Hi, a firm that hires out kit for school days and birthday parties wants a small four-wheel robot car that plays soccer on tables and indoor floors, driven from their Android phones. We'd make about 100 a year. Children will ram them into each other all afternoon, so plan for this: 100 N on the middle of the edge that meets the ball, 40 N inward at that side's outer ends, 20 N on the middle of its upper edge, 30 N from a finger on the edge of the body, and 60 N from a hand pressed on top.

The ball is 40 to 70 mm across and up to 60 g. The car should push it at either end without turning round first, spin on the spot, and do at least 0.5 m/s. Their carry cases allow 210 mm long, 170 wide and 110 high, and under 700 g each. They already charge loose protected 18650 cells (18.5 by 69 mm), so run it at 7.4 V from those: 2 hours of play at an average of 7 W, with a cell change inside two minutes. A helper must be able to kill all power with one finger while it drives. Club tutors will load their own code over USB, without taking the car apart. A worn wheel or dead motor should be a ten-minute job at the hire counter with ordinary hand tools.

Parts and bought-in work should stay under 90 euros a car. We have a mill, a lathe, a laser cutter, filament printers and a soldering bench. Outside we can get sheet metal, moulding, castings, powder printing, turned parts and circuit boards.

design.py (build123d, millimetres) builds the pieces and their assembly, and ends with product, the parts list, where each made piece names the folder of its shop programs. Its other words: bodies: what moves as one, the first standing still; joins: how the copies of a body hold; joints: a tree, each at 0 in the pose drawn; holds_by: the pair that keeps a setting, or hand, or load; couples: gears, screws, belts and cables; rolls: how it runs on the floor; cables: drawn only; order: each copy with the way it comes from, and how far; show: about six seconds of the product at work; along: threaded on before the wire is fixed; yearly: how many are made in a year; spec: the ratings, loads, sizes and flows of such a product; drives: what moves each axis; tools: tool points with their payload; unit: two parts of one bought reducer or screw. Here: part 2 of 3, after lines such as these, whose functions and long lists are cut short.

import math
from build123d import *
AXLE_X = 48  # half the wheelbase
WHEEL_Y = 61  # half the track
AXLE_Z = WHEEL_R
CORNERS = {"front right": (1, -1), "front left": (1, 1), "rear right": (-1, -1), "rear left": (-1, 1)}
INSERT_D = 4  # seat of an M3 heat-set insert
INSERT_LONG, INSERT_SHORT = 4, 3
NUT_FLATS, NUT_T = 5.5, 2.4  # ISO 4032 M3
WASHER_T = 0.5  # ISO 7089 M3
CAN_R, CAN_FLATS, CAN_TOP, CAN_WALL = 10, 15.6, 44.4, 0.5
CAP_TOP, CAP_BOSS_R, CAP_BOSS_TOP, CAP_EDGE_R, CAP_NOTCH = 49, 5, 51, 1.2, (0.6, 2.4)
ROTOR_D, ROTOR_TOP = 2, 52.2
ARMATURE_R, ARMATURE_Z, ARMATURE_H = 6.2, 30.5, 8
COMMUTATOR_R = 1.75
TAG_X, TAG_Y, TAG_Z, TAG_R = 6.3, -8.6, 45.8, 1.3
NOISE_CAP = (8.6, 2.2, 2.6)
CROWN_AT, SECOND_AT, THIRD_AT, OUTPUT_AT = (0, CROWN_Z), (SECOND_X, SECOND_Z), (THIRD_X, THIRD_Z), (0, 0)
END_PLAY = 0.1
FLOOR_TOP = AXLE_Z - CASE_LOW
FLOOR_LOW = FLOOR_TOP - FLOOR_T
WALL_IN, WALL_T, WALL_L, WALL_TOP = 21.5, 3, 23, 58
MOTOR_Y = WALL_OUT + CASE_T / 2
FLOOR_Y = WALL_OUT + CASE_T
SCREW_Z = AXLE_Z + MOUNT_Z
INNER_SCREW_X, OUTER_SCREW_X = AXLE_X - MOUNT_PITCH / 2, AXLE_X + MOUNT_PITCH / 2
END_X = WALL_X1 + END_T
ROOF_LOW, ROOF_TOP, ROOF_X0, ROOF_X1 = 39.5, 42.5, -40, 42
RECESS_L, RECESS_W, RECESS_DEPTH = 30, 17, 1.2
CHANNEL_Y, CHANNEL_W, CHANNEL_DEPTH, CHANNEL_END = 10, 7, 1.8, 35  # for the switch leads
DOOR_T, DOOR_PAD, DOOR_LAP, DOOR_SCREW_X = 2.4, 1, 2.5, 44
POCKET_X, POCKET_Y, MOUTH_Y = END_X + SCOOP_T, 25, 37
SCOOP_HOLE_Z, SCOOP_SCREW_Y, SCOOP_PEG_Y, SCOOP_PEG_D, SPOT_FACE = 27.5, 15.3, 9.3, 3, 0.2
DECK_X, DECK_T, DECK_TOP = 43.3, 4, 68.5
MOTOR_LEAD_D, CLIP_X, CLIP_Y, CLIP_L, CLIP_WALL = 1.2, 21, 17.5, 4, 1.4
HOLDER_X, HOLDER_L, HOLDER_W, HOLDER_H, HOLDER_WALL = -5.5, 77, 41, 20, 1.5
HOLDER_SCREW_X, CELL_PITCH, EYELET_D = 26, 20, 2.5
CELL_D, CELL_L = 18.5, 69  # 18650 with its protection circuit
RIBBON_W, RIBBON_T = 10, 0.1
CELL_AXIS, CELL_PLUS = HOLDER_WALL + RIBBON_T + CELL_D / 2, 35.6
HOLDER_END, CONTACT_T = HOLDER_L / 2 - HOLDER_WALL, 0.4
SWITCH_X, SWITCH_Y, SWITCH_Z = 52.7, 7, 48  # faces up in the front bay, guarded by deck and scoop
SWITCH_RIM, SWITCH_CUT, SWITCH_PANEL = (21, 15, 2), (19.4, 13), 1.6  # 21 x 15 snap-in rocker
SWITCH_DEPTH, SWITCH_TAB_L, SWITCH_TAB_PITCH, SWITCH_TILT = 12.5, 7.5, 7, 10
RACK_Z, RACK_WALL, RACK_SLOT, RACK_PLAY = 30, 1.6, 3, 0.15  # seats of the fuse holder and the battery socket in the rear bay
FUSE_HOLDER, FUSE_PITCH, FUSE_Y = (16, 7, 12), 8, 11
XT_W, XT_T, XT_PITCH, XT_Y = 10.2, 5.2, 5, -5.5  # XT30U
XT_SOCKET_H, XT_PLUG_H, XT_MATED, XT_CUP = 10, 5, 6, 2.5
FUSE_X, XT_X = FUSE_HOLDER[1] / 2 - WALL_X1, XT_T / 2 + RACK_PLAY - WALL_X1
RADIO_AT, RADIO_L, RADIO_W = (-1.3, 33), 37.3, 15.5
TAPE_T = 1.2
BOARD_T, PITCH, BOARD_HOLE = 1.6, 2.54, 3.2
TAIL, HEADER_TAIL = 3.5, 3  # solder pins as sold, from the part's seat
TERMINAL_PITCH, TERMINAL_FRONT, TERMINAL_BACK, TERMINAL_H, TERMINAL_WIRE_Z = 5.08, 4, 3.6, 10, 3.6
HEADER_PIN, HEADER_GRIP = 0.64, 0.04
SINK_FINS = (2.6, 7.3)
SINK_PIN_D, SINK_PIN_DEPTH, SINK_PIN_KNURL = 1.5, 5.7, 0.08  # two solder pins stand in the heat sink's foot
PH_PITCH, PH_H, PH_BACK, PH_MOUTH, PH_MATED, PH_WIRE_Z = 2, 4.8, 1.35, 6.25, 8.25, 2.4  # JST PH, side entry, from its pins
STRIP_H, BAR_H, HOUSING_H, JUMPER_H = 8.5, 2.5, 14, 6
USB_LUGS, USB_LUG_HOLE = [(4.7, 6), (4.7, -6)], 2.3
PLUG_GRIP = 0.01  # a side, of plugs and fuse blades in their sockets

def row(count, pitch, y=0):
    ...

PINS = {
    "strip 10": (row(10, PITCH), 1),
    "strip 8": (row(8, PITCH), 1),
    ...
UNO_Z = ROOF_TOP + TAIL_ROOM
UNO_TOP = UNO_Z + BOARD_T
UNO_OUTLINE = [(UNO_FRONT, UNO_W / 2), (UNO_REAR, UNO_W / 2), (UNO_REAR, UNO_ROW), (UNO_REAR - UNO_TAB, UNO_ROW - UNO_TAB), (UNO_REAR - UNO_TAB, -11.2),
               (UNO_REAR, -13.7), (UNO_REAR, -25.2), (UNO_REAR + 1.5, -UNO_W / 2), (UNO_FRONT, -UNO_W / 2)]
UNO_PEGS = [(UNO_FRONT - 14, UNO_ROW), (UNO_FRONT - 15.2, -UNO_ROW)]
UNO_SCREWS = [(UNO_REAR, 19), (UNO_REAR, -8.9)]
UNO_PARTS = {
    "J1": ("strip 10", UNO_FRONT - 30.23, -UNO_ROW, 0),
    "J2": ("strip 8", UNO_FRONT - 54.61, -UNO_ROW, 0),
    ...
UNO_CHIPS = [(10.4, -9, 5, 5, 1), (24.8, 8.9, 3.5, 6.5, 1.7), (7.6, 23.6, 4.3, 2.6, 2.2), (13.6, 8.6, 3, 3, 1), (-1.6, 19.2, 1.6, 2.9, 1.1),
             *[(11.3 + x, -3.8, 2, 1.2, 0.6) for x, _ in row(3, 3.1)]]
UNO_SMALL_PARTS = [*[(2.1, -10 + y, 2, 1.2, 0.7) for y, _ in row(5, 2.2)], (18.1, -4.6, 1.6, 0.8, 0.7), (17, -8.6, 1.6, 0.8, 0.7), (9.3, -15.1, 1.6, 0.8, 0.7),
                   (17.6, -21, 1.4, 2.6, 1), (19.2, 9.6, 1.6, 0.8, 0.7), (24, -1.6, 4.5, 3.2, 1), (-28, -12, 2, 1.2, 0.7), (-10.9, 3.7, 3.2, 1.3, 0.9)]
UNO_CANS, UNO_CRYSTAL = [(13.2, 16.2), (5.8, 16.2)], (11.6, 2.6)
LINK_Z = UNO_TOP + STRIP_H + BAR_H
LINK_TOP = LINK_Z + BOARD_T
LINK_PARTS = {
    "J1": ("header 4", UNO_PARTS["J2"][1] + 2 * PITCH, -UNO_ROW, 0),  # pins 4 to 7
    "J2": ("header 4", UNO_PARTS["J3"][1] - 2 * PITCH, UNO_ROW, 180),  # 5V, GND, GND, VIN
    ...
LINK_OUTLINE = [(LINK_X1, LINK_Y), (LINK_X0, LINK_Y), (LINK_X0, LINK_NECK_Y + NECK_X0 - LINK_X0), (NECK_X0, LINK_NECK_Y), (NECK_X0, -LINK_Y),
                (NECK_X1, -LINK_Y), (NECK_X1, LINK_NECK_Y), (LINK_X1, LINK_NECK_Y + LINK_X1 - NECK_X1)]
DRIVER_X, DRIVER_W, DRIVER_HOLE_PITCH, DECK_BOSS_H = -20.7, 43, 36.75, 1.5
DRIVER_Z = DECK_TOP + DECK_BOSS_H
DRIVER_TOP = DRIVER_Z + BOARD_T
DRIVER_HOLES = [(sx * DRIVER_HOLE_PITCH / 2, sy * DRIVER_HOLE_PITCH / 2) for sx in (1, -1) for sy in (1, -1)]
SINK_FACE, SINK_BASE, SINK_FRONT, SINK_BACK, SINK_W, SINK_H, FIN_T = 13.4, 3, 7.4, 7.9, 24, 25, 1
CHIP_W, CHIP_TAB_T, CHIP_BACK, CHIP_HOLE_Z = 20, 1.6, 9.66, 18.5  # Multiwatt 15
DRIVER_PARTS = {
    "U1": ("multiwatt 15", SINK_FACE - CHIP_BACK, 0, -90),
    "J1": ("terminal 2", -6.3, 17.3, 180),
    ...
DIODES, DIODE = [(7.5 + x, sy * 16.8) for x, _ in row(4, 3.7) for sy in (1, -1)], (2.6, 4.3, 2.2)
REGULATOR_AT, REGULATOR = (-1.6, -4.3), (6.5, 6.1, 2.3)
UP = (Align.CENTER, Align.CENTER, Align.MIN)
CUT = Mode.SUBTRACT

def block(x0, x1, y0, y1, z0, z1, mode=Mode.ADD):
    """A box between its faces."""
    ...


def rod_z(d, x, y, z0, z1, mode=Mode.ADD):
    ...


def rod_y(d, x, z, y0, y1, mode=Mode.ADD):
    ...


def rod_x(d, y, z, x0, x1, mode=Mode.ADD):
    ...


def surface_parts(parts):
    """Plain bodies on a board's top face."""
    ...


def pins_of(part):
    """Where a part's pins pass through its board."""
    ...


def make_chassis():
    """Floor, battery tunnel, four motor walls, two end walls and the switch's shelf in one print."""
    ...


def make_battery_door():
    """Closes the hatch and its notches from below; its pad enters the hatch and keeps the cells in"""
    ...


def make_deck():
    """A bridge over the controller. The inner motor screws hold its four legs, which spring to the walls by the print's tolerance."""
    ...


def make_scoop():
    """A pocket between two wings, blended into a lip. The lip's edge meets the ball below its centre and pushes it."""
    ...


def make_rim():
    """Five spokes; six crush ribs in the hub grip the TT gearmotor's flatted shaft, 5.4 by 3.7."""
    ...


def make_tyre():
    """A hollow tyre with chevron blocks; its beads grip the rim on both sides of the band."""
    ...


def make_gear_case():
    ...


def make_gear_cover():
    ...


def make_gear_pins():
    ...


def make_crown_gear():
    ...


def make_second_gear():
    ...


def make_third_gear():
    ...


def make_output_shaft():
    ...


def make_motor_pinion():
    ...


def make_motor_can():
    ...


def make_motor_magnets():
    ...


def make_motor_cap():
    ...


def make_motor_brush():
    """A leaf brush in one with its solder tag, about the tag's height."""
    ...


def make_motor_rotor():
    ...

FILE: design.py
def make_motor_winding():
    with BuildPart() as winding:
        with Locations((0, 0, ARMATURE_Z + ARMATURE_H / 2)), PolarLocations(3.3, 3):
            Box(2.6, 4.4, ARMATURE_H + 3)
            Box(2.6, 1.6, ARMATURE_H, mode=CUT)
        rod_z(2 * COMMUTATOR_R, 0, 0, ARMATURE_Z + ARMATURE_H, CAN_TOP + 3 - END_PLAY)
        rod_z(5, 0, 0, ARMATURE_Z + ARMATURE_H + 0.5, ARMATURE_Z + ARMATURE_H + 2)
        rod_z(ROTOR_D, 0, 0, ARMATURE_Z, CAP_TOP, CUT)
    return winding.part


def make_noise_capacitor():
    length, thick, high = NOISE_CAP
    with BuildPart() as capacitor:
        block(-length / 2, length / 2, -CAN_FLATS / 2, -CAN_FLATS / 2 - thick, TAG_Z + 0.8 - high, TAG_Z + 0.8)
    return capacitor.part


# ======== Link board, and the two bought modules ========


def drill_board(parts, holes=()):
    """The holes of a board's sketch."""
    for hole in holes:
        with Locations(hole):
            Circle(BOARD_HOLE / 2, mode=CUT)
    for part in parts.values():
        if part[0] in PINS:
            with Locations(*pins_of(part)):
                Circle(PINS[part[0]][1] / 2, mode=CUT)


def make_link_board():
    """Gives the Uno keyed sockets for the driver and the radio, and a fused supply. The deck over it keeps it in the strips"""
    with BuildPart() as board:
        with BuildSketch():
            Polygon(*LINK_OUTLINE, align=None)
            drill_board(LINK_PARTS)
        extrude(amount=BOARD_T)
    return board.part


def make_controller_board():
    with BuildPart() as board:
        with BuildSketch():
            Polygon(*UNO_OUTLINE, align=None)
            drill_board(UNO_PARTS, UNO_PEGS + UNO_SCREWS)
            with Locations(UNO_PARTS["J5"][1:3]), Locations(*USB_LUGS):
                Circle(USB_LUG_HOLE / 2, mode=CUT)
        extrude(amount=BOARD_T)
    return board.part


def make_controller_chips():
    with BuildPart() as chips:
        surface_parts(UNO_CHIPS)
    return chips.part


def make_controller_small_parts():
    """Lamps, capacitors, the resonator and the USB fuse."""
    with BuildPart() as parts:
        surface_parts(UNO_SMALL_PARTS)
    return parts.part


def make_controller_cans():
    """Two capacitors and the crystal."""
    with BuildPart() as cans:
        with Locations(*UNO_CANS):
            Cylinder(3.15, 5.4, align=UP)
        with BuildSketch(), Locations(UNO_CRYSTAL):
            SlotOverall(11, 4.4)
        extrude(amount=3.6)
        fillet([e for e in cans.edges() if e.bounding_box().min.Z > 1], 0.5)
    return cans.part


def make_driver_board():
    with BuildPart() as board:
        with BuildSketch():
            Rectangle(DRIVER_W, DRIVER_W)
            drill_board(DRIVER_PARTS, DRIVER_HOLES)
        extrude(amount=BOARD_T)
    return board.part


def make_driver_chips():
    """Eight flyback diodes and the 5 V regulator."""
    with BuildPart() as chips:
        surface_parts([(*at, *DIODE) for at in DIODES] + [(*REGULATOR_AT, *REGULATOR)])
    return chips.part


def make_driver_chip_leads():
    with BuildPart() as leads:
        surface_parts([(x, y + sy * (DIODE[1] + 0.8) / 2, 1.2, 0.8, 1.2) for x, y in DIODES for sy in (1, -1)])
        x, y = REGULATOR_AT
        surface_parts([(x, y + (REGULATOR[1] + 1) / 2, 5.2, 1, 0.5)] + [(x + dx, y - (REGULATOR[1] + 2.6) / 2, 0.8, 2.6, 0.5) for dx, _ in row(2, 4.6)])
    return leads.part


def heat_sink_section():
    """The extruded profile; the chip's face lies at x = 0."""
    with BuildSketch() as section:
        Rectangle(SINK_BASE, SINK_W, align=(Align.MIN, Align.CENTER))
        with Locations(((SINK_BACK - SINK_FRONT) / 2, 0)), GridLocations(0, SINK_W - FIN_T, 1, 2):
            Rectangle(SINK_BACK + SINK_FRONT, FIN_T)
        with Locations(*[(SINK_BACK / 2, sy * y) for y in SINK_FINS for sy in (1, -1)]):
            Rectangle(SINK_BACK, FIN_T)
        fillet(section.vertices(), 0.4)
    return section.sketch


def make_heat_sink():
    with BuildPart() as sink:
        extrude(heat_sink_section(), amount=SINK_H)
        rod_x(3, 0, CHIP_HOLE_Z, 0, SINK_BASE, CUT)  # tapped M3
        for y, _ in PINS["sink"][0]:
            rod_z(SINK_PIN_D, SINK_BASE / 2, y, 0, SINK_PIN_DEPTH, CUT)
    return sink.part


def make_sink_pin():
    with BuildPart() as pin:
        rod_z(SINK_PIN_D - 0.1, 0, 0, -TAIL, SINK_PIN_DEPTH)
        chamfer(pin.edges().filter_by(GeomType.CIRCLE), 0.3)
        rod_z(SINK_PIN_D + SINK_PIN_KNURL, 0, 0, 0, SINK_PIN_DEPTH - 1)
    return pin.part


def tails(kind, d, top=0):
    """A part's round solder pins."""
    for x, y in PINS[kind][0]:
        rod_z(d, x, y, -TAIL, top)


def make_bridge_chip():
    with BuildPart() as chip:
        block(-CHIP_W / 2, CHIP_W / 2, CHIP_BACK - 4.6, CHIP_BACK - CHIP_TAB_T, 4.4, 15)
    return chip.part


def make_bridge_chip_metal():
    """The tab, and fifteen leads: the odd ones bow out to the front row."""
    with BuildPart() as metal:
        with BuildSketch(Plane.XZ.offset(-CHIP_BACK)) as tab:
            with Locations((0, 13)):
                Rectangle(CHIP_W, 17.2)
            chamfer(tab.vertices().group_by(Axis.Y)[-1], 1.2)
            with Locations((0, CHIP_HOLE_Z)):
                Circle(1.8, mode=CUT)
        extrude(amount=CHIP_TAB_T)
        for x, y in PINS["multiwatt 15"][0]:
            if y:
                block(x - 0.33, x + 0.33, y - 0.25, y + 0.25, -TAIL, 4.4)
                continue
            with BuildSketch(Plane.YZ.offset(x)):
                with BuildLine():
                    FilletPolyline((0, -TAIL), (0, 4.9), (CHIP_BACK - 4.6, 4.9), radius=3)
                trace(line_width=0.5)
            extrude(amount=0.33, both=True)
    return metal.part


def terminal_housing(poles):
    with BuildPart() as housing:
        with BuildSketch(Plane.YZ):
            Polygon((-TERMINAL_FRONT, 0), (TERMINAL_BACK, 0), (TERMINAL_BACK, 6.4), (TERMINAL_BACK - 1, TERMINAL_H), (1.4 - TERMINAL_FRONT, TERMINAL_H), (-TERMINAL_FRONT, 6.4), align=None)
        extrude(amount=poles * TERMINAL_PITCH / 2, both=True)
        for x, _ in row(poles, TERMINAL_PITCH):
            block(x - 1.9, x + 1.9, -TERMINAL_FRONT, 2.4, 1.2, 6, CUT)
            rod_z(3.8, x, 0, 6, TERMINAL_H, CUT)
            rod_z(1, x, 0, 0, 1.2, CUT)
        for x, _ in row(poles - 1, TERMINAL_PITCH):
            block(x - 0.15, x + 0.15, -TERMINAL_FRONT, TERMINAL_BACK, TERMINAL_H - 0.5, TERMINAL_H, CUT)
    return housing.part


def make_terminal_clamp():
    """One pole: solder pin, cage and screw."""
    with BuildPart() as clamp:
        rod_z(1, 0, 0, -TAIL, 1.2)
        block(-1.9, 1.9, 0.5 - TERMINAL_FRONT, 2.4, 1.2, 6)
        block(-1.4, 1.4, -TERMINAL_FRONT, 1.8, TERMINAL_WIRE_Z - 1.6, TERMINAL_WIRE_Z + 1.6, CUT)
        rod_z(3.5, 0, 0, 6, TERMINAL_H - 0.4)
        block(-1.3, 1.3, -0.25, 0.25, TERMINAL_H - 1.2, TERMINAL_H, CUT)
        block(-0.25, 0.25, -1.3, 1.3, TERMINAL_H - 1.2, TERMINAL_H, CUT)
    return clamp.part


def make_motor_terminal():
    return terminal_housing(2)


def make_supply_terminal():
    return terminal_housing(3)


def header_bar(kind):
    with BuildPart() as bar:
        with BuildSketch():
            with Locations(*PINS[kind][0]):
                Rectangle(PITCH, PITCH)
                Rectangle(HEADER_PIN - HEADER_GRIP, HEADER_PIN - HEADER_GRIP, mode=CUT)
        extrude(amount=BAR_H)
    return bar.part


def header_pins(kind):
    with BuildPart() as pins:
        with Locations(*[(x, y, -HEADER_TAIL) for x, y in PINS[kind][0]]):
            Box(HEADER_PIN, HEADER_PIN, HEADER_TAIL + 8.5, align=UP)
    return pins.part


def make_logic_header():
    return header_bar("header 6+2")


def make_logic_header_pins():
    return header_pins("header 6+2")


def make_test_header():
    return header_bar("header 2")


def make_test_header_pins():
    return header_pins("header 2")


def make_programming_header():
    return header_bar("header 2x3")


def make_programming_header_pins():
    return header_pins("header 2x3")


def make_shield_header():
    return header_bar("header 4")


def make_shield_header_pins():
    return header_pins("header 4")


def pin_contacts(ways, z0, z1):
    with Locations(*[(x, y, z0) for x, y in row(ways, PITCH)]):
        Box(HEADER_PIN - 2 * PLUG_GRIP, HEADER_PIN - 2 * PLUG_GRIP, z1 - z0, align=UP, mode=CUT)


def make_jumper():
    """The module's three jumpers switch on its regulator and both bridges"""
    with BuildPart() as jumper:
        Box(2 * PITCH - 0.1, PITCH - 0.1, JUMPER_H, align=UP)
        pin_contacts(2, 0, JUMPER_H)
    return jumper.part


def make_logic_plug():
    """Crimp housing on the driver's four input pins"""
    with BuildPart() as plug:
        Box(4 * PITCH, PITCH, HOUSING_H, align=UP)
        pin_contacts(4, 0, HOUSING_H / 2)
    return plug.part


def socket_strip(ways):
    with BuildPart() as strip:
        Box(ways * PITCH, 2.5, STRIP_H, align=UP)
        pin_contacts(ways, 2, STRIP_H)
        with Locations(*[(x, y, STRIP_H - 2) for x, y in row(ways, PITCH)]):
            Box(1, 1, 2, align=UP, mode=CUT)
        tails(f"strip {ways}", 0.6)
    return strip.part


def make_ten_way_strip():
    return socket_strip(10)


def make_eight_way_strip():
    return socket_strip(8)


def make_six_way_strip():
    return socket_strip(6)


def make_can_capacitor():
    with BuildPart() as can:
        rod_z(8, 0, 0, 1.2, 10)
        fillet(can.faces().sort_by(Axis.Z)[-1].edges(), 0.5)
        rod_z(6.4, 0, 0, 9.85, 10, CUT)
    return can.part


def make_can_capacitor_base():
    with BuildPart() as base:
        Box(8.3, 8.3, 1.2, align=UP)
        chamfer(base.edges().filter_by(Axis.Z).group_by(Axis.X)[0], 1.2)
    return base.part


def make_microcontroller():
    with BuildPart() as chip:
        block(-17.6, 17.6, -3.3, 3.3, 1.5, 5)
        chamfer(chip.faces().sort_by(Axis.Z)[-1].edges(), 0.3)
        rod_z(2, -17.6, 0, 4.3, 5, CUT)  # marks pin 1
    return chip.part


def make_microcontroller_legs():
    with BuildPart() as legs:
        with BuildSketch(Plane.YZ.offset(-0.7)):
            Polygon((3.68, 0), (3.94, 0), (3.94, 3.4), (3.3, 3.4), (3.3, 3.15), (3.68, 3.15), align=None)
        extrude(amount=1.4)
        block(-0.25, 0.25, 3.68, 3.94, -TAIL, 0)
        mirror(about=Plane.XZ)
    with BuildPart() as all_legs:
        with Locations(*row(14, PITCH)):
            add(legs.part)
    return all_legs.part


def make_usb_socket():
    """USB type B: the mouth faces +x."""
    with BuildPart() as shell:
        block(-1.3, 14.5, -6, 6, 0, 10.9)
        fillet(shell.edges().filter_by(Axis.X).group_by(Axis.Z)[-1], 0.6)
        block(5.5, 14.5, -5.6, 5.6, 0.4, 10.5, CUT)
        for sy in (1, -1):  # the back plate's flaps
            block(-1.3, 2, sy * 6, sy * 6.3, 0.5, 9)
            block(2, 14.5, sy * 5.85, sy * 6, 8.8, 9, CUT)  # seam under the top plate
            block(13.7, 14.5, sy * 6, sy * 6.3, 2, 8)  # flared mouth
        tails("usb b", 0.7, 0.3)
        with Locations(*[(x, y, -TAIL) for x, y in USB_LUGS]):
            Box(1.9, 0.4, TAIL + 0.3, align=UP)
    return shell.part


def make_usb_insulator():
    with BuildPart() as insulator:
        block(5.5, 14.2, -5.6, 5.6, 0.4, 10.5)
        with BuildSketch(Plane.YZ.offset(14.2)):
            Polygon((-4.2, 1.5), (4.2, 1.5), (4.2, 7.7), (2.6, 9.3), (-2.6, 9.3), (-4.2, 7.7), align=None)
            with Locations((0, 5.3)):
                Rectangle(5.6, 3.2, mode=CUT)
        extrude(amount=-8, mode=CUT)
    return insulator.part


def make_power_jack():
    """Barrel socket 5.5 x 2.1: the mouth faces +x."""
    with BuildPart() as jack:
        block(-0.8, 10.2, -4.5, 4.5, 0, 6.5)
        rod_x(8.2, 0, 6.5, -0.8, 10.2)
        block(10.2, 13.7, -4.5, 4.5, 0, 11)
        rod_x(6.4, 0, 6.5, 4.2, 13.7, CUT)
        rod_x(2 - 2 * PLUG_GRIP, 0, 6.5, -0.8, 4.2, CUT)
    return jack.part


def make_power_jack_contacts():
    with BuildPart() as contacts:
        rod_x(2, 0, 6.5, -0.8, 12.7)
        rod_x(4.4, 0, 6.5, -1.2, -0.8)
        tails("jack", 1.3)
        x, y = PINS["jack"][0][2]
        block(x - 1.2, x + 1.2, y - 0.2, y + 0.2, 0, 5)  # the break contact runs up the side
    return contacts.part


def make_reset_switch():
    with BuildPart() as body:
        Box(6, 6, 2.6, align=UP)
        rod_z(3.5, 0, 0, 1.5, 2.6, CUT)
        with GridLocations(7.5, 4.5, 2, 2):
            Box(1.5, 0.7, 0.4, align=UP)
    return body.part


def make_reset_button():
    with BuildPart() as button:
        rod_z(3.4, 0, 0, 1.5, 3.8)
        chamfer(button.faces().sort_by(Axis.Z)[-1].edges(), 0.3)
    return button.part


def ph_socket(ways):
    """JST PH, side entry, with its keyway: the mouth faces -y"""
    half = (ways + 1) * PH_PITCH / 2
    with BuildPart() as socket:
        block(-half, half, -PH_MOUTH, PH_BACK, 0, PH_H)
        block(0.5 - half, half - 0.5, -PH_MOUTH, -PH_BACK, 0.6, PH_H - 0.7, CUT)
        block(2.5 - half, half - 2.5, -PH_MOUTH, -2.5, PH_WIRE_Z, PH_H, CUT)
        tails(f"ph {ways}", 0.5)
    return socket.part


def ph_plug(ways):
    """JST PH housing with its key, as it lies in its socket"""
    half = (ways + 1) * PH_PITCH / 2
    with BuildPart() as plug:
        block(0.5 - half - PLUG_GRIP, half - 0.5 + PLUG_GRIP, -PH_MATED, -PH_BACK, 0.6, PH_H - 0.7)
        block(2.6 - half, half - 2.6, -PH_MATED, -2.6, PH_WIRE_Z, PH_H - 0.1)
        block(-half, half, -PH_MATED, 1 - PH_MATED, 0.6, PH_H - 0.7)
    return plug.part


def make_link_socket():
    return ph_socket(6)


def make_link_plug():
    return ph_plug(6)


def make_radio_socket():
    return ph_socket(4)


def make_radio_plug():
    return ph_plug(4)


# ======== Radio, cells, switch and fuse (bought) ========


def make_radio_carrier():
    with BuildPart() as carrier:
        Box(RADIO_L, RADIO_W, BOARD_T, align=UP)
    return carrier.part


def make_radio_module():
    with BuildPart() as module:
        block(-RADIO_L / 2, 27 - RADIO_L / 2, -6.5, 6.5, BOARD_T, BOARD_T + 0.8)
    return module.part


def make_radio_chips():
    with BuildPart() as chips:
        block(-10, -4, -2, 4, BOARD_T + 0.8, BOARD_T + 1.8)
        block(-1.5, 6.5, -3, 3, BOARD_T + 0.8, BOARD_T + 1.8)
        block(RADIO_L / 2 - 3.5, RADIO_L / 2 - 1, -5, 5, BOARD_T, BOARD_T + 2.5)  # the lead's strain block
    return chips.part


def make_radio_aerial():
    with BuildPart() as aerial:
        with BuildSketch(Plane.XY.offset(BOARD_T + 0.8)):
            with Locations((2.4 - RADIO_L / 2, 0)):
                Rectangle(3.4, 11.3)
                for k, (y, _) in enumerate(row(9, 1.2)):
                    with Locations((0.5 * (-1) ** k, y)):
                        Rectangle(3.4, 0.7, mode=CUT)
        extrude(amount=0.1)
    return aerial.part


def make_radio_tape():
    with BuildPart() as tape:
        Box(30, 12, TAPE_T, align=UP)
    return tape.part


def make_cell_holder():
    """Open tray for two 18650 cells; its back lies at z = 0."""
    with BuildPart() as tray:
        Box(HOLDER_L, HOLDER_W, HOLDER_H, align=UP)
        block(HOLDER_WALL - HOLDER_L / 2, HOLDER_L / 2 - HOLDER_WALL, 1.1 - HOLDER_W / 2, HOLDER_W / 2 - 1.1, HOLDER_WALL, HOLDER_H, CUT)
        block(-HOLDER_L / 4, HOLDER_L / 4, -HOLDER_W, HOLDER_W, HOLDER_H / 2, HOLDER_H, CUT)
        block(-12, 12, -0.6, 0.6, HOLDER_WALL, 12)
        for sx in (1, -1):
            rod_z(BOARD_HOLE, sx * HOLDER_SCREW_X, 0, 0, HOLDER_WALL, CUT)
            rod_x(EYELET_D, sx * CELL_PITCH / 2, CELL_AXIS, -HOLDER_L / 2, HOLDER_L / 2, CUT)
    return tray.part


def contact_plate():
    """A plate on the tray's end wall, which lies at z = 0, and its eyelet through the wall."""
    block(-6, 6, -6, 6, 0, CONTACT_T)
    rod_z(EYELET_D, 0, 0, -HOLDER_WALL, 0)
    rod_z(2 * EYELET_D, 0, 0, -HOLDER_WALL - 0.2, -HOLDER_WALL)


def make_plus_contact():
    with BuildPart() as contact:
        contact_plate()
        rod_z(6, 0, 0, CONTACT_T, HOLDER_END - CELL_PLUS)
    return contact.part


def make_minus_contact():
    spring = HOLDER_END - CONTACT_T - (CELL_L - CELL_PLUS) + 0.03
    with BuildPart() as contact:
        contact_plate()
        with Locations((0, 0, CONTACT_T)):
            Cone(5.5, 3, spring, align=UP)
            Cone(4.9, 2.4, spring, align=UP, mode=CUT)
    return contact.part


def make_series_strap():
    """Joins the two contacts at the tray's front end."""
    with BuildPart() as strap:
        block(-2, 2, 6 - CELL_PITCH / 2, CELL_PITCH / 2 - 6, 0, CONTACT_T)
    return strap.part


def make_pull_ribbon():
    """The holder's front screw clamps its middle; each end runs round a cell, and a pull on it lifts that cell out"""
    y, r = CELL_PITCH / 2, CELL_D / 2
    with BuildPart() as ribbon:
        with BuildSketch(Plane.YZ):
            with Locations((y, CELL_AXIS)):
                Circle(r + RIBBON_T)
                Circle(r, mode=CUT)
                Rectangle(CELL_D, 2 * CELL_D, align=(Align.MAX, Align.CENTER), mode=CUT)
            with Locations((y, HOLDER_WALL)):
                Rectangle(y, RIBBON_T, align=(Align.MAX, Align.MIN))
            with Locations((y, CELL_AXIS + r)):
                Rectangle(r, RIBBON_T, align=(Align.MAX, Align.MIN))
        extrude(amount=RIBBON_W / 2, both=True)
        mirror(about=Plane.XZ)
        rod_z(BOARD_HOLE, 0, 0, 0, CELL_AXIS, CUT)
    return ribbon.part


def make_cell():
    with BuildPart() as cell:
        rod_z(CELL_D, 0, 0, 0, CELL_L - 1.2)
        chamfer(cell.edges().filter_by(GeomType.CIRCLE), 0.4)
        rod_z(6.6, 0, 0, CELL_L - 1.2, CELL_L)
    return cell.part


def make_switch_housing():
    length, width, rim = SWITCH_RIM
    end = SWITCH_CUT[0] / 2 - 0.3
    with BuildPart() as housing:
        Box(length, width, rim, align=UP)
        fillet(housing.edges().filter_by(Axis.Z), 1)
        block(-end, end, 0.15 - SWITCH_CUT[1] / 2, SWITCH_CUT[1] / 2 - 0.15, -SWITCH_DEPTH, 0)
        with BuildSketch(Plane.XZ):  # snap wedges
            Polygon((end, -0.8), (end - 1, -0.8), (end - 1, -8), (end, -8), (end + 0.75, -2.9), align=None)
            mirror(about=Plane.YZ)
        extrude(amount=2.9, both=True)
        block(-8.45, 8.45, -5.65, 5.65, -4.6, rim, CUT)
        rod_y(1.3, 0, rim / 2, -6.1, 6.1, CUT)
        for x in (0, SWITCH_TAB_PITCH):
            block(x - 0.4, x + 0.4, -2.4, 2.4, -SWITCH_DEPTH - SWITCH_TAB_L, -SWITCH_DEPTH)
    return housing.part


def make_switch_rocker():
    r, top = 8.3, 1.3
    rise = top + r * math.tan(math.radians(SWITCH_TILT))
    with BuildPart() as rocker:
        with BuildSketch(Plane(Location((0, 0, SWITCH_RIM[2] / 2), (90, 0, SWITCH_TILT)))):
            Circle(r)
            Polygon((0, top), (-r, rise), (-r, -2), (r, -2), (r, rise), align=None, mode=Mode.INTERSECT)
        extrude(amount=5.5, both=True)
        rod_y(1.2, 0, SWITCH_RIM[2] / 2, -6.05, 6.05)
    return rocker.part


def make_fuse_holder():
    with BuildPart() as holder:
        Box(*FUSE_HOLDER, align=UP)
        for x, _ in row(2, FUSE_PITCH):
            block(x - 1.4, x + 1.4, -0.4, 0.4, FUSE_HOLDER[2] - 8, FUSE_HOLDER[2], CUT)
    return holder.part


def make_fuse():
    """Mini blade fuse, ISO 8820-3."""
    with BuildPart() as fuse:
        Box(10.9, 3.8, 8.6, align=UP)
        for x, _ in row(2, FUSE_PITCH):
            block(x - 1.4, x + 1.4, -0.4 - PLUG_GRIP, 0.4 + PLUG_GRIP, -7.5, 0)
    return fuse.part


def keyed_section(inset, z):
    """An XT30's outline: its two bevelled corners mark minus, and let it mate one way only."""
    with BuildSketch(Plane.XY.offset(z)) as section:
        Rectangle(XT_W - 2 * inset, XT_T - 2 * inset)
        chamfer(section.vertices().group_by(Axis.X)[0], 1.5 - 0.6 * inset)
    return section.sketch


def make_battery_socket():
    with BuildPart() as socket:
        extrude(keyed_section(0, 0), amount=XT_SOCKET_H)
        extrude(keyed_section(0.6, XT_SOCKET_H), amount=-XT_MATED, mode=CUT)
        for x, _ in row(2, XT_PITCH):  # solder cups
            rod_z(2.2, x, 0, -XT_CUP, 0)
    return socket.part


def make_battery_plug():
    """Its origin is on the socket's rim."""
    with BuildPart() as plug:
        extrude(keyed_section(0, 0), amount=XT_PLUG_H)
        extrude(keyed_section(0.6 - PLUG_GRIP, 0), amount=0.3 - XT_MATED)
        for x, _ in row(2, XT_PITCH):  # solder cups, under sleeves
            rod_z(2.8, x, 0, XT_PLUG_H, XT_PLUG_H + XT_CUP)
    return plug.part


# ======== Standard parts ========


def pan_screw(length):
    """ISO 7045 M3."""
    with BuildPart() as screw:
        Cylinder(2.8, 2.4, align=UP)
        fillet(screw.faces().sort_by(Axis.Z)[-1].edges(), 1.3)
        block(-1.5, 1.5, -0.35, 0.35, 1, 2.4, CUT)
        block(-0.35, 0.35, -1.5, 1.5, 1, 2.4, CUT)
        rod_z(3, 0, 0, -length, 0)
        chamfer(screw.faces().sort_by(Axis.Z)[0].edges(), 0.35)
    return screw.part


def button_screw(length):
    """ISO 7380 M3."""
    with BuildPart() as screw:
        with BuildSketch(Plane.XZ):
            with BuildLine():
                Polyline((1.2, 1.65), (0, 1.65), (0, -length), (1.15, -length), (1.5, 0.35 - length), (1.5, 0), (2.85, 0), (2.85, 0.25))
                RadiusArc((2.85, 0.25), (1.2, 1.65), -3.2)
            make_face()
        revolve(axis=Axis.Z)
        with BuildSketch(Plane.XY.offset(1.65)):
            RegularPolygon(1, 6, major_radius=False)
        extrude(amount=-1.1, mode=CUT)
    return screw.part


def insert(length):
    with BuildPart() as bush:
        rod_z(INSERT_D, 0, 0, -length, 0)
        rod_z(3, 0, 0, -length, 0, CUT)
    return bush.part


def make_motor_screw():
    return pan_screw(25)


def make_chip_screw():
    return pan_screw(5)


def make_driver_screw():
    return pan_screw(5)


def make_body_screw():
    return button_screw(6)


def make_short_screw():
    return button_screw(5)


def make_long_insert():
    return insert(INSERT_LONG)


def make_short_insert():
    return insert(INSERT_SHORT)


def make_motor_nut():
    with BuildPart() as nut:
        with BuildSketch():
            RegularPolygon(NUT_FLATS / 2, 6, major_radius=False)
            Circle(1.5, mode=CUT)
        extrude(amount=NUT_T)
    return nut.part


def make_washer():
    """ISO 7089 M3."""
    with BuildPart() as washer:
        rod_z(7, 0, 0, 0, WASHER_T)
        rod_z(3.2, 0, 0, 0, WASHER_T, CUT)
    return washer.part


# ======== Places ========


def on_controller(ref):
    _, x, y, turn = UNO_PARTS[ref]
    return Location((x, y, UNO_TOP), (0, 0, turn))


def on_link(ref):
    _, x, y, turn = LINK_PARTS[ref]
    return Location((x, y, LINK_TOP), (0, 0, turn))


def on_driver(ref):
    _, x, y, turn = DRIVER_PARTS[ref]
    return Location((DRIVER_X + x, y, DRIVER_TOP), (0, 0, turn))


def facing_y(x, y, z, sy):
    """Local z points along sy * y."""
    return Location((x, y, z), (-90 * sy, 0, 0))


def facing_x(x, y, z, sx):
    return Location((x, y, z), (0, 90 * sx, 0))


def facing_down(x, y, z):
    return Location((x, y, z), (180, 0, 0))


MOTORS = [Location((sx * AXLE_X, sy * MOTOR_Y, AXLE_Z)) for sx, sy in CORNERS.values()]
WHEELS = [Location((sx * AXLE_X, sy * WHEEL_Y, AXLE_Z), (0, 0, 90 + 90 * sy)) * Rotation(90, 0, 0) for sx, sy in CORNERS.values()]
SCOOP_SCREWS = [(sx, sy * SCOOP_SCREW_Y) for sx in (1, -1) for sy in (1, -1)]
HOLDER = facing_down(HOLDER_X, 0, ROOF_LOW)
HOLDER_SEATS = [HOLDER * Location((HOLDER_SCREW_X, 0, HOLDER_WALL + RIBBON_T)), HOLDER * Location((-HOLDER_SCREW_X, 0, HOLDER_WALL))]
SWITCH = Location((SWITCH_X, SWITCH_Y, SWITCH_Z), (0, 0, -90))
FUSE_SEAT = Location((FUSE_X, FUSE_Y, RACK_Z), (0, 0, 90))
XT_SEAT = Location((XT_X, XT_Y, RACK_Z), (0, 0, 90))
RADIO_Z = FLOOR_TOP - RECESS_DEPTH + TAPE_T
RADIO = Location((*RADIO_AT, RADIO_Z))
SHIELD_HEADERS = [on_link(ref) * facing_down(0, 0, -BOARD_T) for ref in ("J1", "J2", "J3")]
JUMPERS = [on_driver("J5") * Location((0, 0, BAR_H))] + [on_driver("J4") * Location((x, y / 2, BAR_H), (0, 0, 90)) for x, y in PINS["header 6+2"][0][6:]]

# ======== Wiring ========


def lead(d, colour, *corners):
    """A lead along straight runs, bent round each corner at a little over three diameters."""
    points = [Vector(p) for p in corners]
    ways = [(b - a).normalized() for a, b in zip(points, points[1:])]
    through = [(points[0], ways[0])]
    for corner, before, after in zip(points[1:], ways, ways[1:]):
        back = 3.15 * d * math.tan(math.radians(before.get_angle(after) / 2))
        through += [(corner - before * back, before), (corner + after * back, after)]
    through.append((points[-1], ways[-1]))
    return {"d": d, "finish": f"{colour} plastic", "through": [["frame", list(p), list(way)] for p, way in through]}


def motor_leads():
    """24 AWG pairs from the tags to the side terminals; the front pairs run back under the deck."""
    leads = []
    for sx, sy in CORNERS.values():
        for colour, tag in (("red", 1), ("black", -1)):
            x, y = sx * AXLE_X + tag * TAG_X, sy * MOTOR_Y + TAG_Y - 0.5
            pole = DRIVER_X + DRIVER_PARTS["J1"][1] - tag * TERMINAL_PITCH / 2
            entry = DRIVER_TOP + TERMINAL_WIRE_Z - 0.7 * sx
            drop = 1.3 * (tag == sx)  # the lead of the far tag runs under the other
            run, under = 72 - drop, DECK_TOP - DECK_T - 0.8 - drop
            back = [(CLIP_X + CLIP_L, sy * CLIP_Y, under), (pole, sy * CLIP_Y, under), (pole, sy * 26, under), (pole, sy * 26, entry)]
            way = {(1, -1): [(x, y, run), *[(41, y, run)] * (tag > 0), (35.5, -38.5, run - 1), (35.5, -29, run - 5), (31, -24.5, under), *back],
                   (1, 1): [(x, 23.2, under), (31, 23.2, under), *back],
                   (-1, -1): [(x, y, run), (pole - 6, y + 1 + tag, run), (pole, -31, entry)],
                   (-1, 1): [(x, 23.2, under + 2), *[(-36, 23.2, under + 2), (-31, 27.6, under + 2)] * (tag < 0), (pole, 27.6, under + 2), (pole, 27.6, entry)]}[sx, sy]
            leads.append(lead(MOTOR_LEAD_D, colour, (x, y, AXLE_Z + TAG_Z), *way, (pole, sy * 15.6, entry)))
    return leads


def supply_leads():
    """22 AWG. The holder's pair ends in the battery plug. The harness of socket, fuse holder and switch leads is soldered on the bench."""
    holder_end, cell_z, cell_y = HOLDER_X - HOLDER_L / 2, ROOF_LOW - CELL_AXIS, CELL_PITCH / 2
    plus, minus, cups, plug_top = XT_Y + XT_PITCH / 2, XT_Y - XT_PITCH / 2, RACK_Z - XT_CUP, RACK_Z + XT_SOCKET_H + XT_PLUG_H + XT_CUP
    arch, low, rise_x = plug_top + 4.5, cups - 4.5, holder_end - 4.8
    fused_y, switched_y, run = CHANNEL_Y - 1.7, CHANNEL_Y + 1.7, ROOF_TOP - CHANNEL_DEPTH / 2
    tab_x, tab_z, drop_x, riser_x = SWITCH_X - 2.4, SWITCH_Z - SWITCH_DEPTH - SWITCH_TAB_L + 2, CHANNEL_END + 4.8, -DECK_X - 4.7
    (pole_x, plus_y), (_, minus_y), _ = pins_of(DRIVER_PARTS["J3"])
    end_x, entry = DRIVER_X + pole_x + 1.7, DRIVER_TOP + TERMINAL_WIRE_Z + 0.6
    fuse_out = (FUSE_X + FUSE_HOLDER[1] / 2, FUSE_Y - FUSE_PITCH / 2, RACK_Z + 8)
    return [lead(1.4, "red", (holder_end, cell_y, cell_z), (rise_x, cell_y, cell_z), (rise_x, 1, cell_z + 8), (rise_x + 1, plus + 2, arch), (XT_X, plus, arch), (XT_X, plus, plug_top)),
            lead(1.4, "black", (holder_end, -cell_y, cell_z), (rise_x, -cell_y, cell_z), (rise_x + 1, -cell_y - 1, arch), (XT_X, minus, arch), (XT_X, minus, plug_top)),
            lead(1.4, "red", (XT_X, plus, cups), (XT_X, plus, low), (FUSE_X, FUSE_Y + FUSE_PITCH / 2, low), (FUSE_X, FUSE_Y + FUSE_PITCH / 2, RACK_Z)),
            lead(1.4, "red", fuse_out, (riser_x - 1, *fuse_out[1:]), (holder_end - 1, fused_y, run), (drop_x, fused_y, run), (drop_x, SWITCH_Y - 2, tab_z),
                 (tab_x, SWITCH_Y - SWITCH_TAB_PITCH, tab_z)),
            lead(1.4, "red", (tab_x, SWITCH_Y, tab_z), (drop_x, SWITCH_Y + 2, tab_z), (drop_x, switched_y, run), (riser_x, switched_y, run), (riser_x, plus_y, entry), (end_x, plus_y, entry)),
            lead(1.4, "black", (XT_X, minus, cups), (XT_X, minus, low), (rise_x + 2, minus + 1, low), (rise_x + 3, -5, cell_z + 8), (rise_x + 3, 4, arch), (riser_x, minus_y, arch + 10),
                 (riser_x, minus_y, entry), (end_x, minus_y, entry))]

def signal_leads():
    """The link lead runs out under the rear of the deck and up to the driver, where it is connected last. The radio has a four-core lead."""
    level, riser_x, plug_top = LINK_TOP + PH_WIRE_Z, -DECK_X - 1.8, DRIVER_TOP + BAR_H + HOUSING_H
    ways = [(x - PH_MATED, y, level) for x, y in pins_of(LINK_PARTS["J4"])]
    entry = DRIVER_TOP + TERMINAL_WIRE_Z - 0.7
    supply = [lead(1, colour, way, (riser_x + 8, way[1], level), (riser_x - 0.6, y - 2, level), (riser_x - 0.6, y, entry), (DRIVER_X + x + 1.7, y, entry))
              for colour, way, (x, y) in zip(("red", "black"), ways, pins_of(DRIVER_PARTS["J3"]))]
    inputs = [lead(1, colour, way, (riser_x, way[1], level), (riser_x, y, plug_top + 3.2), (DRIVER_X + x, y, plug_top + 3.2), (DRIVER_X + x, y, plug_top))
              for colour, way, (x, y) in zip(("orange", "yellow", "green", "blue"), ways[2:], pins_of(DRIVER_PARTS["J4"])[1:])]
    _, x, y, _ = LINK_PARTS["J5"]
    start, across = (RADIO_AT[0] + RADIO_L / 2 - 2.2, RADIO_AT[1], RADIO_Z + BOARD_T + 2.5), x + PH_MATED + 6
    return supply + inputs + [lead(1.8, "black", start, (*start[:2], 31), (across, 29.5, 46), (across, 29.5, level - 3), (across, y, level), (x + PH_MATED, y, level))]


if __name__ == "__main__":
    scoop, rim, tyre = make_scoop(), make_rim(), make_tyre()
    gear_case, gear_cover, gear_pins, output_shaft = make_gear_case(), make_gear_cover(), make_gear_pins(), make_output_shaft()
    crown_gear, second_gear, third_gear, pinion = make_crown_gear(), make_second_gear(), make_third_gear(), make_motor_pinion()
    can, magnets, cap, brush = make_motor_can(), make_motor_magnets(), make_motor_cap(), make_motor_brush()
    rotor, winding, noise_capacitor, clamp = make_motor_rotor(), make_motor_winding(), make_noise_capacitor(), make_terminal_clamp()
    motor_screw, driver_screw, body_screw, short_screw = make_motor_screw(), make_driver_screw(), make_body_screw(), make_short_screw()
    long_insert, short_insert, nut, washer, cell = make_long_insert(), make_short_insert(), make_motor_nut(), make_washer(), make_cell()
    assembly = Compound(children=[
        Location((0, 0, 0)) * make_chassis(),  # Chassis-1
        Location((HOLDER_X, 0, FLOOR_LOW - DOOR_T)) * make_battery_door(),  # Battery door-1
        Location((0, 0, 0)) * make_deck(),  # Deck-1
        *[Location((0, 0, 0), (0, 0, turn)) * scoop for turn in (0, 180)],  # Scoop
        *[at * rim for at in WHEELS],  # Rim
        *[at * tyre for at in WHEELS],  # Tyre
        *[at * gear_case for at in MOTORS],  # Gear case
        *[at * gear_cover for at in MOTORS],  # Gear cover
        *[at * gear_pins for at in MOTORS],  # Gear pins
        *[at * output_shaft for at in MOTORS],  # Output shaft
        *[at * third_gear for at in MOTORS],  # Third gear
        *[at * second_gear for at in MOTORS],  # Second gear
        *[at * crown_gear for at in MOTORS],  # Crown gear
        *[at * pinion for at in MOTORS],  # Motor pinion
        *[at * rotor for at in MOTORS],  # Motor rotor
        *[at * winding for at in MOTORS],  # Motor winding
        *[at * can for at in MOTORS],  # Motor can
        *[at * magnets for at in MOTORS],  # Motor magnets
        *[at * cap for at in MOTORS],  # Motor cap
        *[at * Location((0, 0, TAG_Z), (0, turn, 0)) * brush for turn in (0, 180) for at in MOTORS],  # Motor brush
        *[at * noise_capacitor for at in MOTORS],  # Noise capacitor
        *[facing_y(sx * x, sy * FLOOR_Y, SCREW_Z, sy) * motor_screw for sx, sy in CORNERS.values() for x in (INNER_SCREW_X, OUTER_SCREW_X)],  # Motor screw
        *[facing_y(sx * OUTER_SCREW_X, sy * WALL_IN, SCREW_Z, -sy) * nut for sx, sy in CORNERS.values()],  # Motor nut
        *[facing_y(sx * INNER_SCREW_X, sy * WALL_IN, SCREW_Z, sy) * short_insert for sx, sy in CORNERS.values()],  # Short insert
        *[facing_down(HOLDER_X + sx * HOLDER_SCREW_X, 0, ROOF_LOW) * short_insert for sx in (1, -1)],  # Short insert
        *[facing_x(sx * END_X, y, SCOOP_HOLE_Z, sx) * long_insert for sx, y in SCOOP_SCREWS],  # Long insert
        *[facing_down(HOLDER_X + sx * DOOR_SCREW_X, 0, FLOOR_LOW) * long_insert for sx in (1, -1)],  # Long insert
        *[Location((x, y, UNO_Z)) * long_insert for x, y in UNO_SCREWS],  # Long insert
        *[Location((DRIVER_X + x, y, DRIVER_Z)) * long_insert for x, y in DRIVER_HOLES],  # Long insert
        *[facing_x(sx * (POCKET_X - SPOT_FACE), y, SCOOP_HOLE_Z, sx) * body_screw for sx, y in SCOOP_SCREWS],  # Body screw
        *[facing_down(HOLDER_X + sx * DOOR_SCREW_X, 0, FLOOR_LOW - DOOR_T) * body_screw for sx in (1, -1)],  # Body screw
        *[Location((x, y, UNO_TOP)) * short_screw for x, y in UNO_SCREWS],  # Short screw
        *[at * Location((0, 0, WASHER_T)) * short_screw for at in HOLDER_SEATS],  # Short screw
        *[at * washer for at in HOLDER_SEATS],  # Washer
        Location((0, 0, UNO_Z)) * make_controller_board(),  # Controller board-1
        Location((0, 0, UNO_TOP)) * make_controller_chips(),  # Controller chips-1
        Location((0, 0, UNO_TOP)) * make_controller_small_parts(),  # Controller small parts-1
        Location((0, 0, UNO_TOP)) * make_controller_cans(),  # Controller cans-1
        on_controller("J1") * make_ten_way_strip(),  # Ten-way strip-1
        *[on_controller(ref) * make_eight_way_strip() for ref in ("J2", "J3")],  # Eight-way strip
        on_controller("J4") * make_six_way_strip(),  # Six-way strip-1
        on_controller("J5") * make_usb_socket(),  # USB socket-1
        on_controller("J5") * make_usb_insulator(),  # USB insulator-1
        on_controller("J6") * make_power_jack(),  # Power jack-1
        on_controller("J6") * make_power_jack_contacts(),  # Power jack contacts-1
        *[on_controller(ref) * make_programming_header() for ref in ("J7", "J8")],  # Programming header
        *[on_controller(ref) * make_programming_header_pins() for ref in ("J7", "J8")],  # Programming header pins
        on_controller("U1") * make_microcontroller(),  # Microcontroller-1
        on_controller("U1") * make_microcontroller_legs(),  # Microcontroller legs-1
        on_controller("SW1") * make_reset_switch(),  # Reset switch-1
        on_controller("SW1") * make_reset_button(),  # Reset button-1
        Location((0, 0, LINK_Z)) * make_link_board(),  # Link board-1
        *[at * make_shield_header() for at in SHIELD_HEADERS],  # Shield header
        *[at * make_shield_header_pins() for at in SHIELD_HEADERS],  # Shield header pins
        on_link("J4") * make_link_socket(),  # Link socket-1
        on_link("J4") * make_link_plug(),  # Link plug-1
        on_link("J5") * make_radio_socket(),  # Radio socket-1
        on_link("J5") * make_radio_plug(),  # Radio plug-1
        Location((DRIVER_X, 0, DRIVER_Z)) * make_driver_board(),  # Driver board-1
        Location((DRIVER_X, 0, DRIVER_TOP)) * make_driver_chips(),  # Driver chips-1
        Location((DRIVER_X, 0, DRIVER_TOP)) * make_driver_chip_leads(),  # Driver chip leads-1
        *[Location((DRIVER_X + x, y, DRIVER_TOP)) * driver_screw for x, y in DRIVER_HOLES],  # Driver screw
        Location((DRIVER_X + SINK_FACE, 0, DRIVER_TOP)) * make_heat_sink(),  # Heat sink-1
        *[on_driver("H5") * Location(at) * make_sink_pin() for at in PINS["sink"][0]],  # Sink pin
        on_driver("U1") * make_bridge_chip(),  # Bridge chip-1
        on_driver("U1") * make_bridge_chip_metal(),  # Bridge chip metal-1
        facing_x(DRIVER_X + SINK_FACE - CHIP_TAB_T, 0, DRIVER_TOP + CHIP_HOLE_Z, -1) * make_chip_screw(),  # Chip screw-1
        *[on_driver(ref) * make_motor_terminal() for ref in ("J1", "J2")],  # Motor terminal
        on_driver("J3") * make_supply_terminal(),  # Supply terminal-1
        *[on_driver(ref) * Location(pole) * clamp for ref in ("J1", "J2", "J3") for pole in PINS[DRIVER_PARTS[ref][0]][0]],  # Terminal clamp
        on_driver("J4") * make_logic_header(),  # Logic header-1
        on_driver("J4") * make_logic_header_pins(),  # Logic header pins-1
        on_driver("J5") * make_test_header(),  # Test header-1
        on_driver("J5") * make_test_header_pins(),  # Test header pins-1
        *[on_driver(ref) * make_can_capacitor() for ref in ("C1", "C2")],  # Can capacitor
        *[on_driver(ref) * make_can_capacitor_base() for ref in ("C1", "C2")],  # Can capacitor base
        *[at * make_jumper() for at in JUMPERS],  # Jumper
        on_driver("J4") * Location((0, 0, BAR_H)) * make_logic_plug(),  # Logic plug-1
        RADIO * make_radio_carrier(),  # Radio carrier-1
        RADIO * make_radio_module(),  # Radio module-1
        RADIO * make_radio_chips(),  # Radio chips-1
        RADIO * make_radio_aerial(),  # Radio aerial-1
        Location((*RADIO_AT, RADIO_Z - TAPE_T)) * make_radio_tape(),  # Radio tape-1
        HOLDER * make_cell_holder(),  # Cell holder-1
        *[HOLDER * facing_x(way * HOLDER_END, way * CELL_PITCH / 2, CELL_AXIS, -way) * make_plus_contact() for way in (1, -1)],  # Plus contact
        *[HOLDER * facing_x(-way * HOLDER_END, way * CELL_PITCH / 2, CELL_AXIS, way) * make_minus_contact() for way in (1, -1)],  # Minus contact
        HOLDER * facing_x(HOLDER_END, 0, CELL_AXIS, -1) * make_series_strap(),  # Series strap-1
        *[HOLDER * facing_x(way * (CELL_PLUS - CELL_L), way * CELL_PITCH / 2, CELL_AXIS, way) * cell for way in (1, -1)],  # Cell
        HOLDER * Location((HOLDER_SCREW_X, 0, 0)) * make_pull_ribbon(),  # Pull ribbon-1
        SWITCH * make_switch_housing(),  # Switch housing-1
        SWITCH * make_switch_rocker(),  # Switch rocker-1
        FUSE_SEAT * make_fuse_holder(),  # Fuse holder-1
        FUSE_SEAT * Location((0, 0, FUSE_HOLDER[2])) * make_fuse(),  # Fuse-1
        XT_SEAT * make_battery_socket(),  # Battery socket-1
        XT_SEAT * Location((0, 0, XT_SOCKET_H)) * make_battery_plug(),  # Battery plug-1
    ])

# ======== Product ========

GEARMOTOR = "TT gear motor with gearbox 1:48, 3-6 V, 200 rpm, 1 A stalled, shaft on both sides"
GREY = "#b2b7cd"
UNIT_PIECES = {
    "Gear case": ("ABS", "#d9a21b plastic", 3.8), "Gear cover": ("ABS", "#d9a21b plastic", 3.8), "Gear pins": ("steel", "steel", 0.6),
    "Output shaft": ("acetal (POM)", "white plastic", 2.2), "Third gear": ("acetal (POM)", "white plastic", 0.45),
    "Second gear": ("acetal (POM)", "white plastic", 0.3), "Crown gear": ("acetal (POM)", "white plastic", 0.25),
    "Motor pinion": ("acetal (POM)", "white plastic", 0.05), "Motor rotor": ("steel", "steel", 4.2), "Motor winding": ("copper", "copper", 2.5),
    "Motor can": ("steel", "zinc steel", 5.7), "Motor magnets": ("ferrite", "dark grey", 4.2), "Motor cap": ("PA6", "black plastic", 0.9),
    "Motor brush": ("phosphor bronze", "brass", 0.05),
}


def bought(name, material, finish, grams, **more):
    return {"bought": name, "material": material, "finish": finish, "grams": grams, **more}


def copies(name, first, last):
    return [f"{name}-{k}" for k in range(first, last + 1)]


def put(names, way, travel):
    return {"put": [names] if isinstance(names, str) else names, "from": way, "travel": travel}


ABOVE, BELOW = [0, 0, 1], [0, 0, -1]
NUMBERED = [(k, name, sx, sy) for k, (name, (sx, sy)) in enumerate(CORNERS.items(), 1)]
WHEEL_NAME = "wheel for TT gear motors, 64 x 25, five spokes, with its tyre fitted"
UNO_NAME = "Arduino Uno R3 microcontroller module, 7-12 V, 50 mA"
DRIVER_NAME = "L298N dual H-bridge motor driver module, 43 x 43, 2 A a bridge, with heat sink and thermal cut-out"
BODY, CONTACTS = "PBT-GF30", "brass, tinned"
UNO_PIECES = {
    "Controller board": (1, "FR4", "#24568c plastic", 12), "Controller chips": (1, "epoxy", "#303030 plastic", 0.4),
    "Controller small parts": (1, "ceramic", "#d8d4c8 plastic", 0.2), "Controller cans": (1, "aluminium", "aluminium", 1.1),
    "Ten-way strip": (1, BODY, "black plastic", 0.45), "Eight-way strip": (2, BODY, "black plastic", 0.35), "Six-way strip": (1, BODY, "black plastic", 0.25),
    "USB insulator": (1, BODY, "white plastic", 1), "USB socket": (1, CONTACTS, "tin", 2.3),
    "Power jack": (1, BODY, "black plastic", 1.1), "Power jack contacts": (1, CONTACTS, "tin", 0.4),
    "Programming header": (2, BODY, "black plastic", 0.15), "Programming header pins": (2, CONTACTS, "tin", 0.25),
    "Microcontroller": (1, "epoxy", "black plastic", 1.7), "Microcontroller legs": (1, "copper, tinned", "tin", 0.4),
    "Reset switch": (1, "PA6", "white plastic", 0.2), "Reset button": (1, "PA6", "#b01820 plastic", 0.03),
}
DRIVER_PIECES = {
    "Driver board": (1, "FR4", "#e01212 plastic", 6), "Driver chips": (1, "epoxy", "#303030 plastic", 0.7), "Driver chip leads": (1, "copper, tinned", "tin", 0.2),
    "Heat sink": (1, "aluminium 6063-T6", "black anodised", 7.8), "Sink pin": (2, CONTACTS, "tin", 0.1), "Chip screw": (1, "steel", "zinc steel", 0.6),
    "Bridge chip": (1, "epoxy", "#303030 plastic", 1.3), "Bridge chip metal": (1, "copper, tinned", "tin", 5),
    "Motor terminal": (2, BODY, "#0b5fd0 plastic", 0.5), "Supply terminal": (1, BODY, "#0b5fd0 plastic", 0.8), "Terminal clamp": (7, CONTACTS, "tin", 0.6),
    "Logic header": (1, BODY, "black plastic", 0.2), "Logic header pins": (1, CONTACTS, "tin", 0.3),
    "Test header": (1, BODY, "black plastic", 0.05), "Test header pins": (1, CONTACTS, "tin", 0.1), "Jumper": (3, BODY, "black plastic", 0.1),
    "Can capacitor": (2, "aluminium", "aluminium", 0.8), "Can capacitor base": (2, "PPS-GF40", "#303030 plastic", 0.15),
}
UNO_COPIES, DRIVER_COPIES = ([copy for name, data in unit.items() for copy in copies(name, 1, data[0])] for unit in (UNO_PIECES, DRIVER_PIECES))
HEADER_NAME = "pin header 1x4, 2.54 mm pitch, straight, 3 A"
RADIO_COPIES = ["Radio carrier-1", "Radio module-1", "Radio chips-1", "Radio aerial-1"]
RADIO_NAME = "HC-05 Bluetooth serial module, 5 V 30 mA, with four-core lead"
HOLDER_NAME = "battery holder 2 x 18650, 77 x 41 x 20, 22 AWG leads, 7.4 V 5 A"
SWITCH_NAME = "rocker switch KCD1-101, 21 x 15, snap-in, 10 A"
TRAIN = [("wheel", "Output shaft", OUTPUT_AT), ("third gear", "Third gear", THIRD_AT), ("second gear", "Second gear", SECOND_AT), ("crown gear", "Crown gear", CROWN_AT)]

product = {
    "name": "Four-wheel soccer robot",
    "yearly": 100,
    "pieces": {
        "Chassis": {"folder": "chassis", "material": "PETG", "finish": "#dc2426 plastic"},
        "Battery door": {"folder": "battery_door", "material": "PETG", "finish": "#dc2426 plastic"},
        "Deck": {"folder": "deck", "material": "PA12", "finish": "#1277ab plastic"},
        "Scoop": {"folder": "scoop", "material": "PA12", "finish": f"{GREY} plastic"},
        "Link board": {"folder": "link_board", "material": "FR4", "finish": "#24568c plastic"},
        "Rim": bought(WHEEL_NAME, "ABS", f"{GREY} plastic", 15.5),
        "Tyre": bought(WHEEL_NAME, "rubber NR", f"{GREY} rubber", 20.5),
        **{name: bought(UNO_NAME, *data[1:]) for name, data in UNO_PIECES.items()},
        **{name: bought(DRIVER_NAME, *data[1:]) for name, data in DRIVER_PIECES.items()},
        **{name: bought(GEARMOTOR, *data) for name, data in UNIT_PIECES.items()},
        "Noise capacitor": bought("film capacitor 100 nF 63 V", "polyester film, tinned ends", "white plastic", 0.1),
        "Shield header": bought(HEADER_NAME, BODY, "black plastic", 0.1),
        "Shield header pins": bought(HEADER_NAME, CONTACTS, "tin", 0.15),
        "Link socket": bought("JST PH socket S6B-PH-K, 6 ways, 2 A", "PA6, tinned pins", "white plastic", 0.3),
        "Link plug": bought("JST PH plug PHR-6, 6 ways, 2 A", "PA6", "white plastic", 0.4),
        "Logic plug": bought("crimp socket housing with contacts, 4 ways, pitch 2.54, 3 A", BODY, "black plastic", 0.5),
        "Radio socket": bought("JST PH socket S4B-PH-K, 4 ways, 2 A", "PA6, tinned pins", "white plastic", 0.2),
        "Radio plug": bought("JST PH plug PHR-4, 4 ways, 2 A", "PA6", "white plastic", 0.3),
        "Radio carrier": bought(RADIO_NAME, "FR4", "#10307a paint", 2),
        "Radio module": bought(RADIO_NAME, "FR4", "#0f7a18 paint", 0.7),
        "Radio chips": bought(RADIO_NAME, "epoxy", "#383838 plastic", 0.4),
        "Radio aerial": bought(RADIO_NAME, "copper", "gold", 0.02),
        "Radio tape": bought("double-sided foam tape 30 x 12 x 1.2", "foam", "dark grey foam", 0.1),
        "Cell holder": bought(HOLDER_NAME, "PP", "#909090 plastic", 11),
        "Plus contact": bought(HOLDER_NAME, "brass, nickel plated", "nickel", 0.7),
        "Minus contact": bought(HOLDER_NAME, "spring steel, nickel plated", "nickel", 0.8, flexible=True),
        "Series strap": bought(HOLDER_NAME, "brass, nickel plated", "nickel", 0.1),
        "Cell": bought("protected cell, 18650 class, 18.5 x 69, 3.7 V 2600 mAh, with thermistor", "lithium-ion", "green plastic", 48),
        "Pull ribbon": bought("battery pull ribbon 10 x 0.1", "polyester fabric", "red fabric", 0.1),
        "Switch housing": bought(SWITCH_NAME, "PA6", "black plastic", 2.8),
        "Switch rocker": bought(SWITCH_NAME, "PA6", "black plastic", 0.9),
        "Fuse holder": bought("mini blade fuse holder, 32 V 20 A", "PA6", "black plastic", 2.5),
        "Fuse": bought("mini blade fuse 5 A 32 V", "PA6", "#c8a060 plastic", 0.5),
        "Battery socket": bought("connector XT30U-M, keyed, 2 poles, 15 A", "PA6, gilded contacts", "#e8c020 plastic", 0.7),
        "Battery plug": bought("connector XT30U-F, keyed, 2 poles, 15 A", "PA6, gilded contacts", "#e8c020 plastic", 0.8),
        # The motor screws have a nylon locking patch (DIN 267-28) against the motors' shaking
        "Motor screw": {"bought": "ISO7045 M3x25"},
        "Driver screw": {"bought": "ISO7045 M3x5", "finish": "brass"},
        "Body screw": {"bought": "ISO7380 M3x6", "finish": "zinc steel"},
        "Short screw": {"bought": "ISO7380 M3x5", "finish": "zinc steel"},
        "Motor nut": {"bought": "ISO4032 M3"},
        "Long insert": {"bought": "INSERT M3x4"},
        "Short insert": {"bought": "INSERT M3x3"},
        "Washer": {"bought": "ISO7089 M3"},
    },
    "bodies": {
        "frame": ["Chassis-1"],
        **{f"{name} wheel": [f"Output shaft-{k}", f"Rim-{k}", f"Tyre-{k}"] for k, name, _, _ in NUMBERED},
        **{f"{name} {gear}": [f"{piece}-{k}"] for k, name, _, _ in NUMBERED for gear, piece, _ in TRAIN[1:]},
        **{f"{name} rotor": [f"Motor rotor-{k}", f"Motor winding-{k}", f"Motor pinion-{k}"] for k, name, _, _ in NUMBERED},
        "rocker": ["Switch rocker-1"],
    },
    "joins": [
        *[[f"Rim-{k}", f"Output shaft-{k}", "press"] for k in range(1, 5)],
        # The tyres are stretched over the rims, 2 % tight
        *[[f"Tyre-{k}", f"Rim-{k}", "press"] for k in range(1, 5)],
        *[[f"Noise capacitor-{k}", f"Motor brush-{brush}", "solder"] for k in range(1, 5) for brush in (k, k + 4)],
        # The inserts are knurled, 0.4 over their holes, and melted in
        *[[name, "Deck-1", "press"] for name in copies("Short insert", 1, 4) + copies("Long insert", 9, 12)],
        *[[name, "Chassis-1", "press"] for name in copies("Short insert", 5, 6) + copies("Long insert", 1, 8)],
        *[[name, "Link board-1", "solder"] for name in ["Link socket-1", "Radio socket-1", *copies("Shield header pins", 1, 3)]],
        *[[f"Shield header-{k}", f"Shield header pins-{k}", "press"] for k in (1, 2, 3)],
        *[["Series strap-1", name, "solder"] for name in ("Plus contact-1", "Minus contact-2")],
        # Plugs, link board and fuse are held by their sockets' spring contacts, and pull out by hand
        ["Fuse-1", "Fuse holder-1", "press"],
        ["Battery plug-1", "Battery socket-1", "press"],
        *[[f"Shield header pins-{k}", strip, "press"] for k, strip in enumerate(("Eight-way strip-1", "Eight-way strip-2", "Six-way strip-1"), 1)],
        ["Link plug-1", "Link socket-1", "press"],
        ["Logic plug-1", "Logic header pins-1", "press"],
        ["Radio plug-1", "Radio socket-1", "press"],
        ["Radio tape-1", "Chassis-1", "glue"],
        ["Radio carrier-1", "Radio tape-1", "glue"],
        ["Switch housing-1", "Chassis-1", "snap"],
        ["Fuse holder-1", "Chassis-1", "glue"],
        ["Battery socket-1", "Chassis-1", "glue"],
    ],
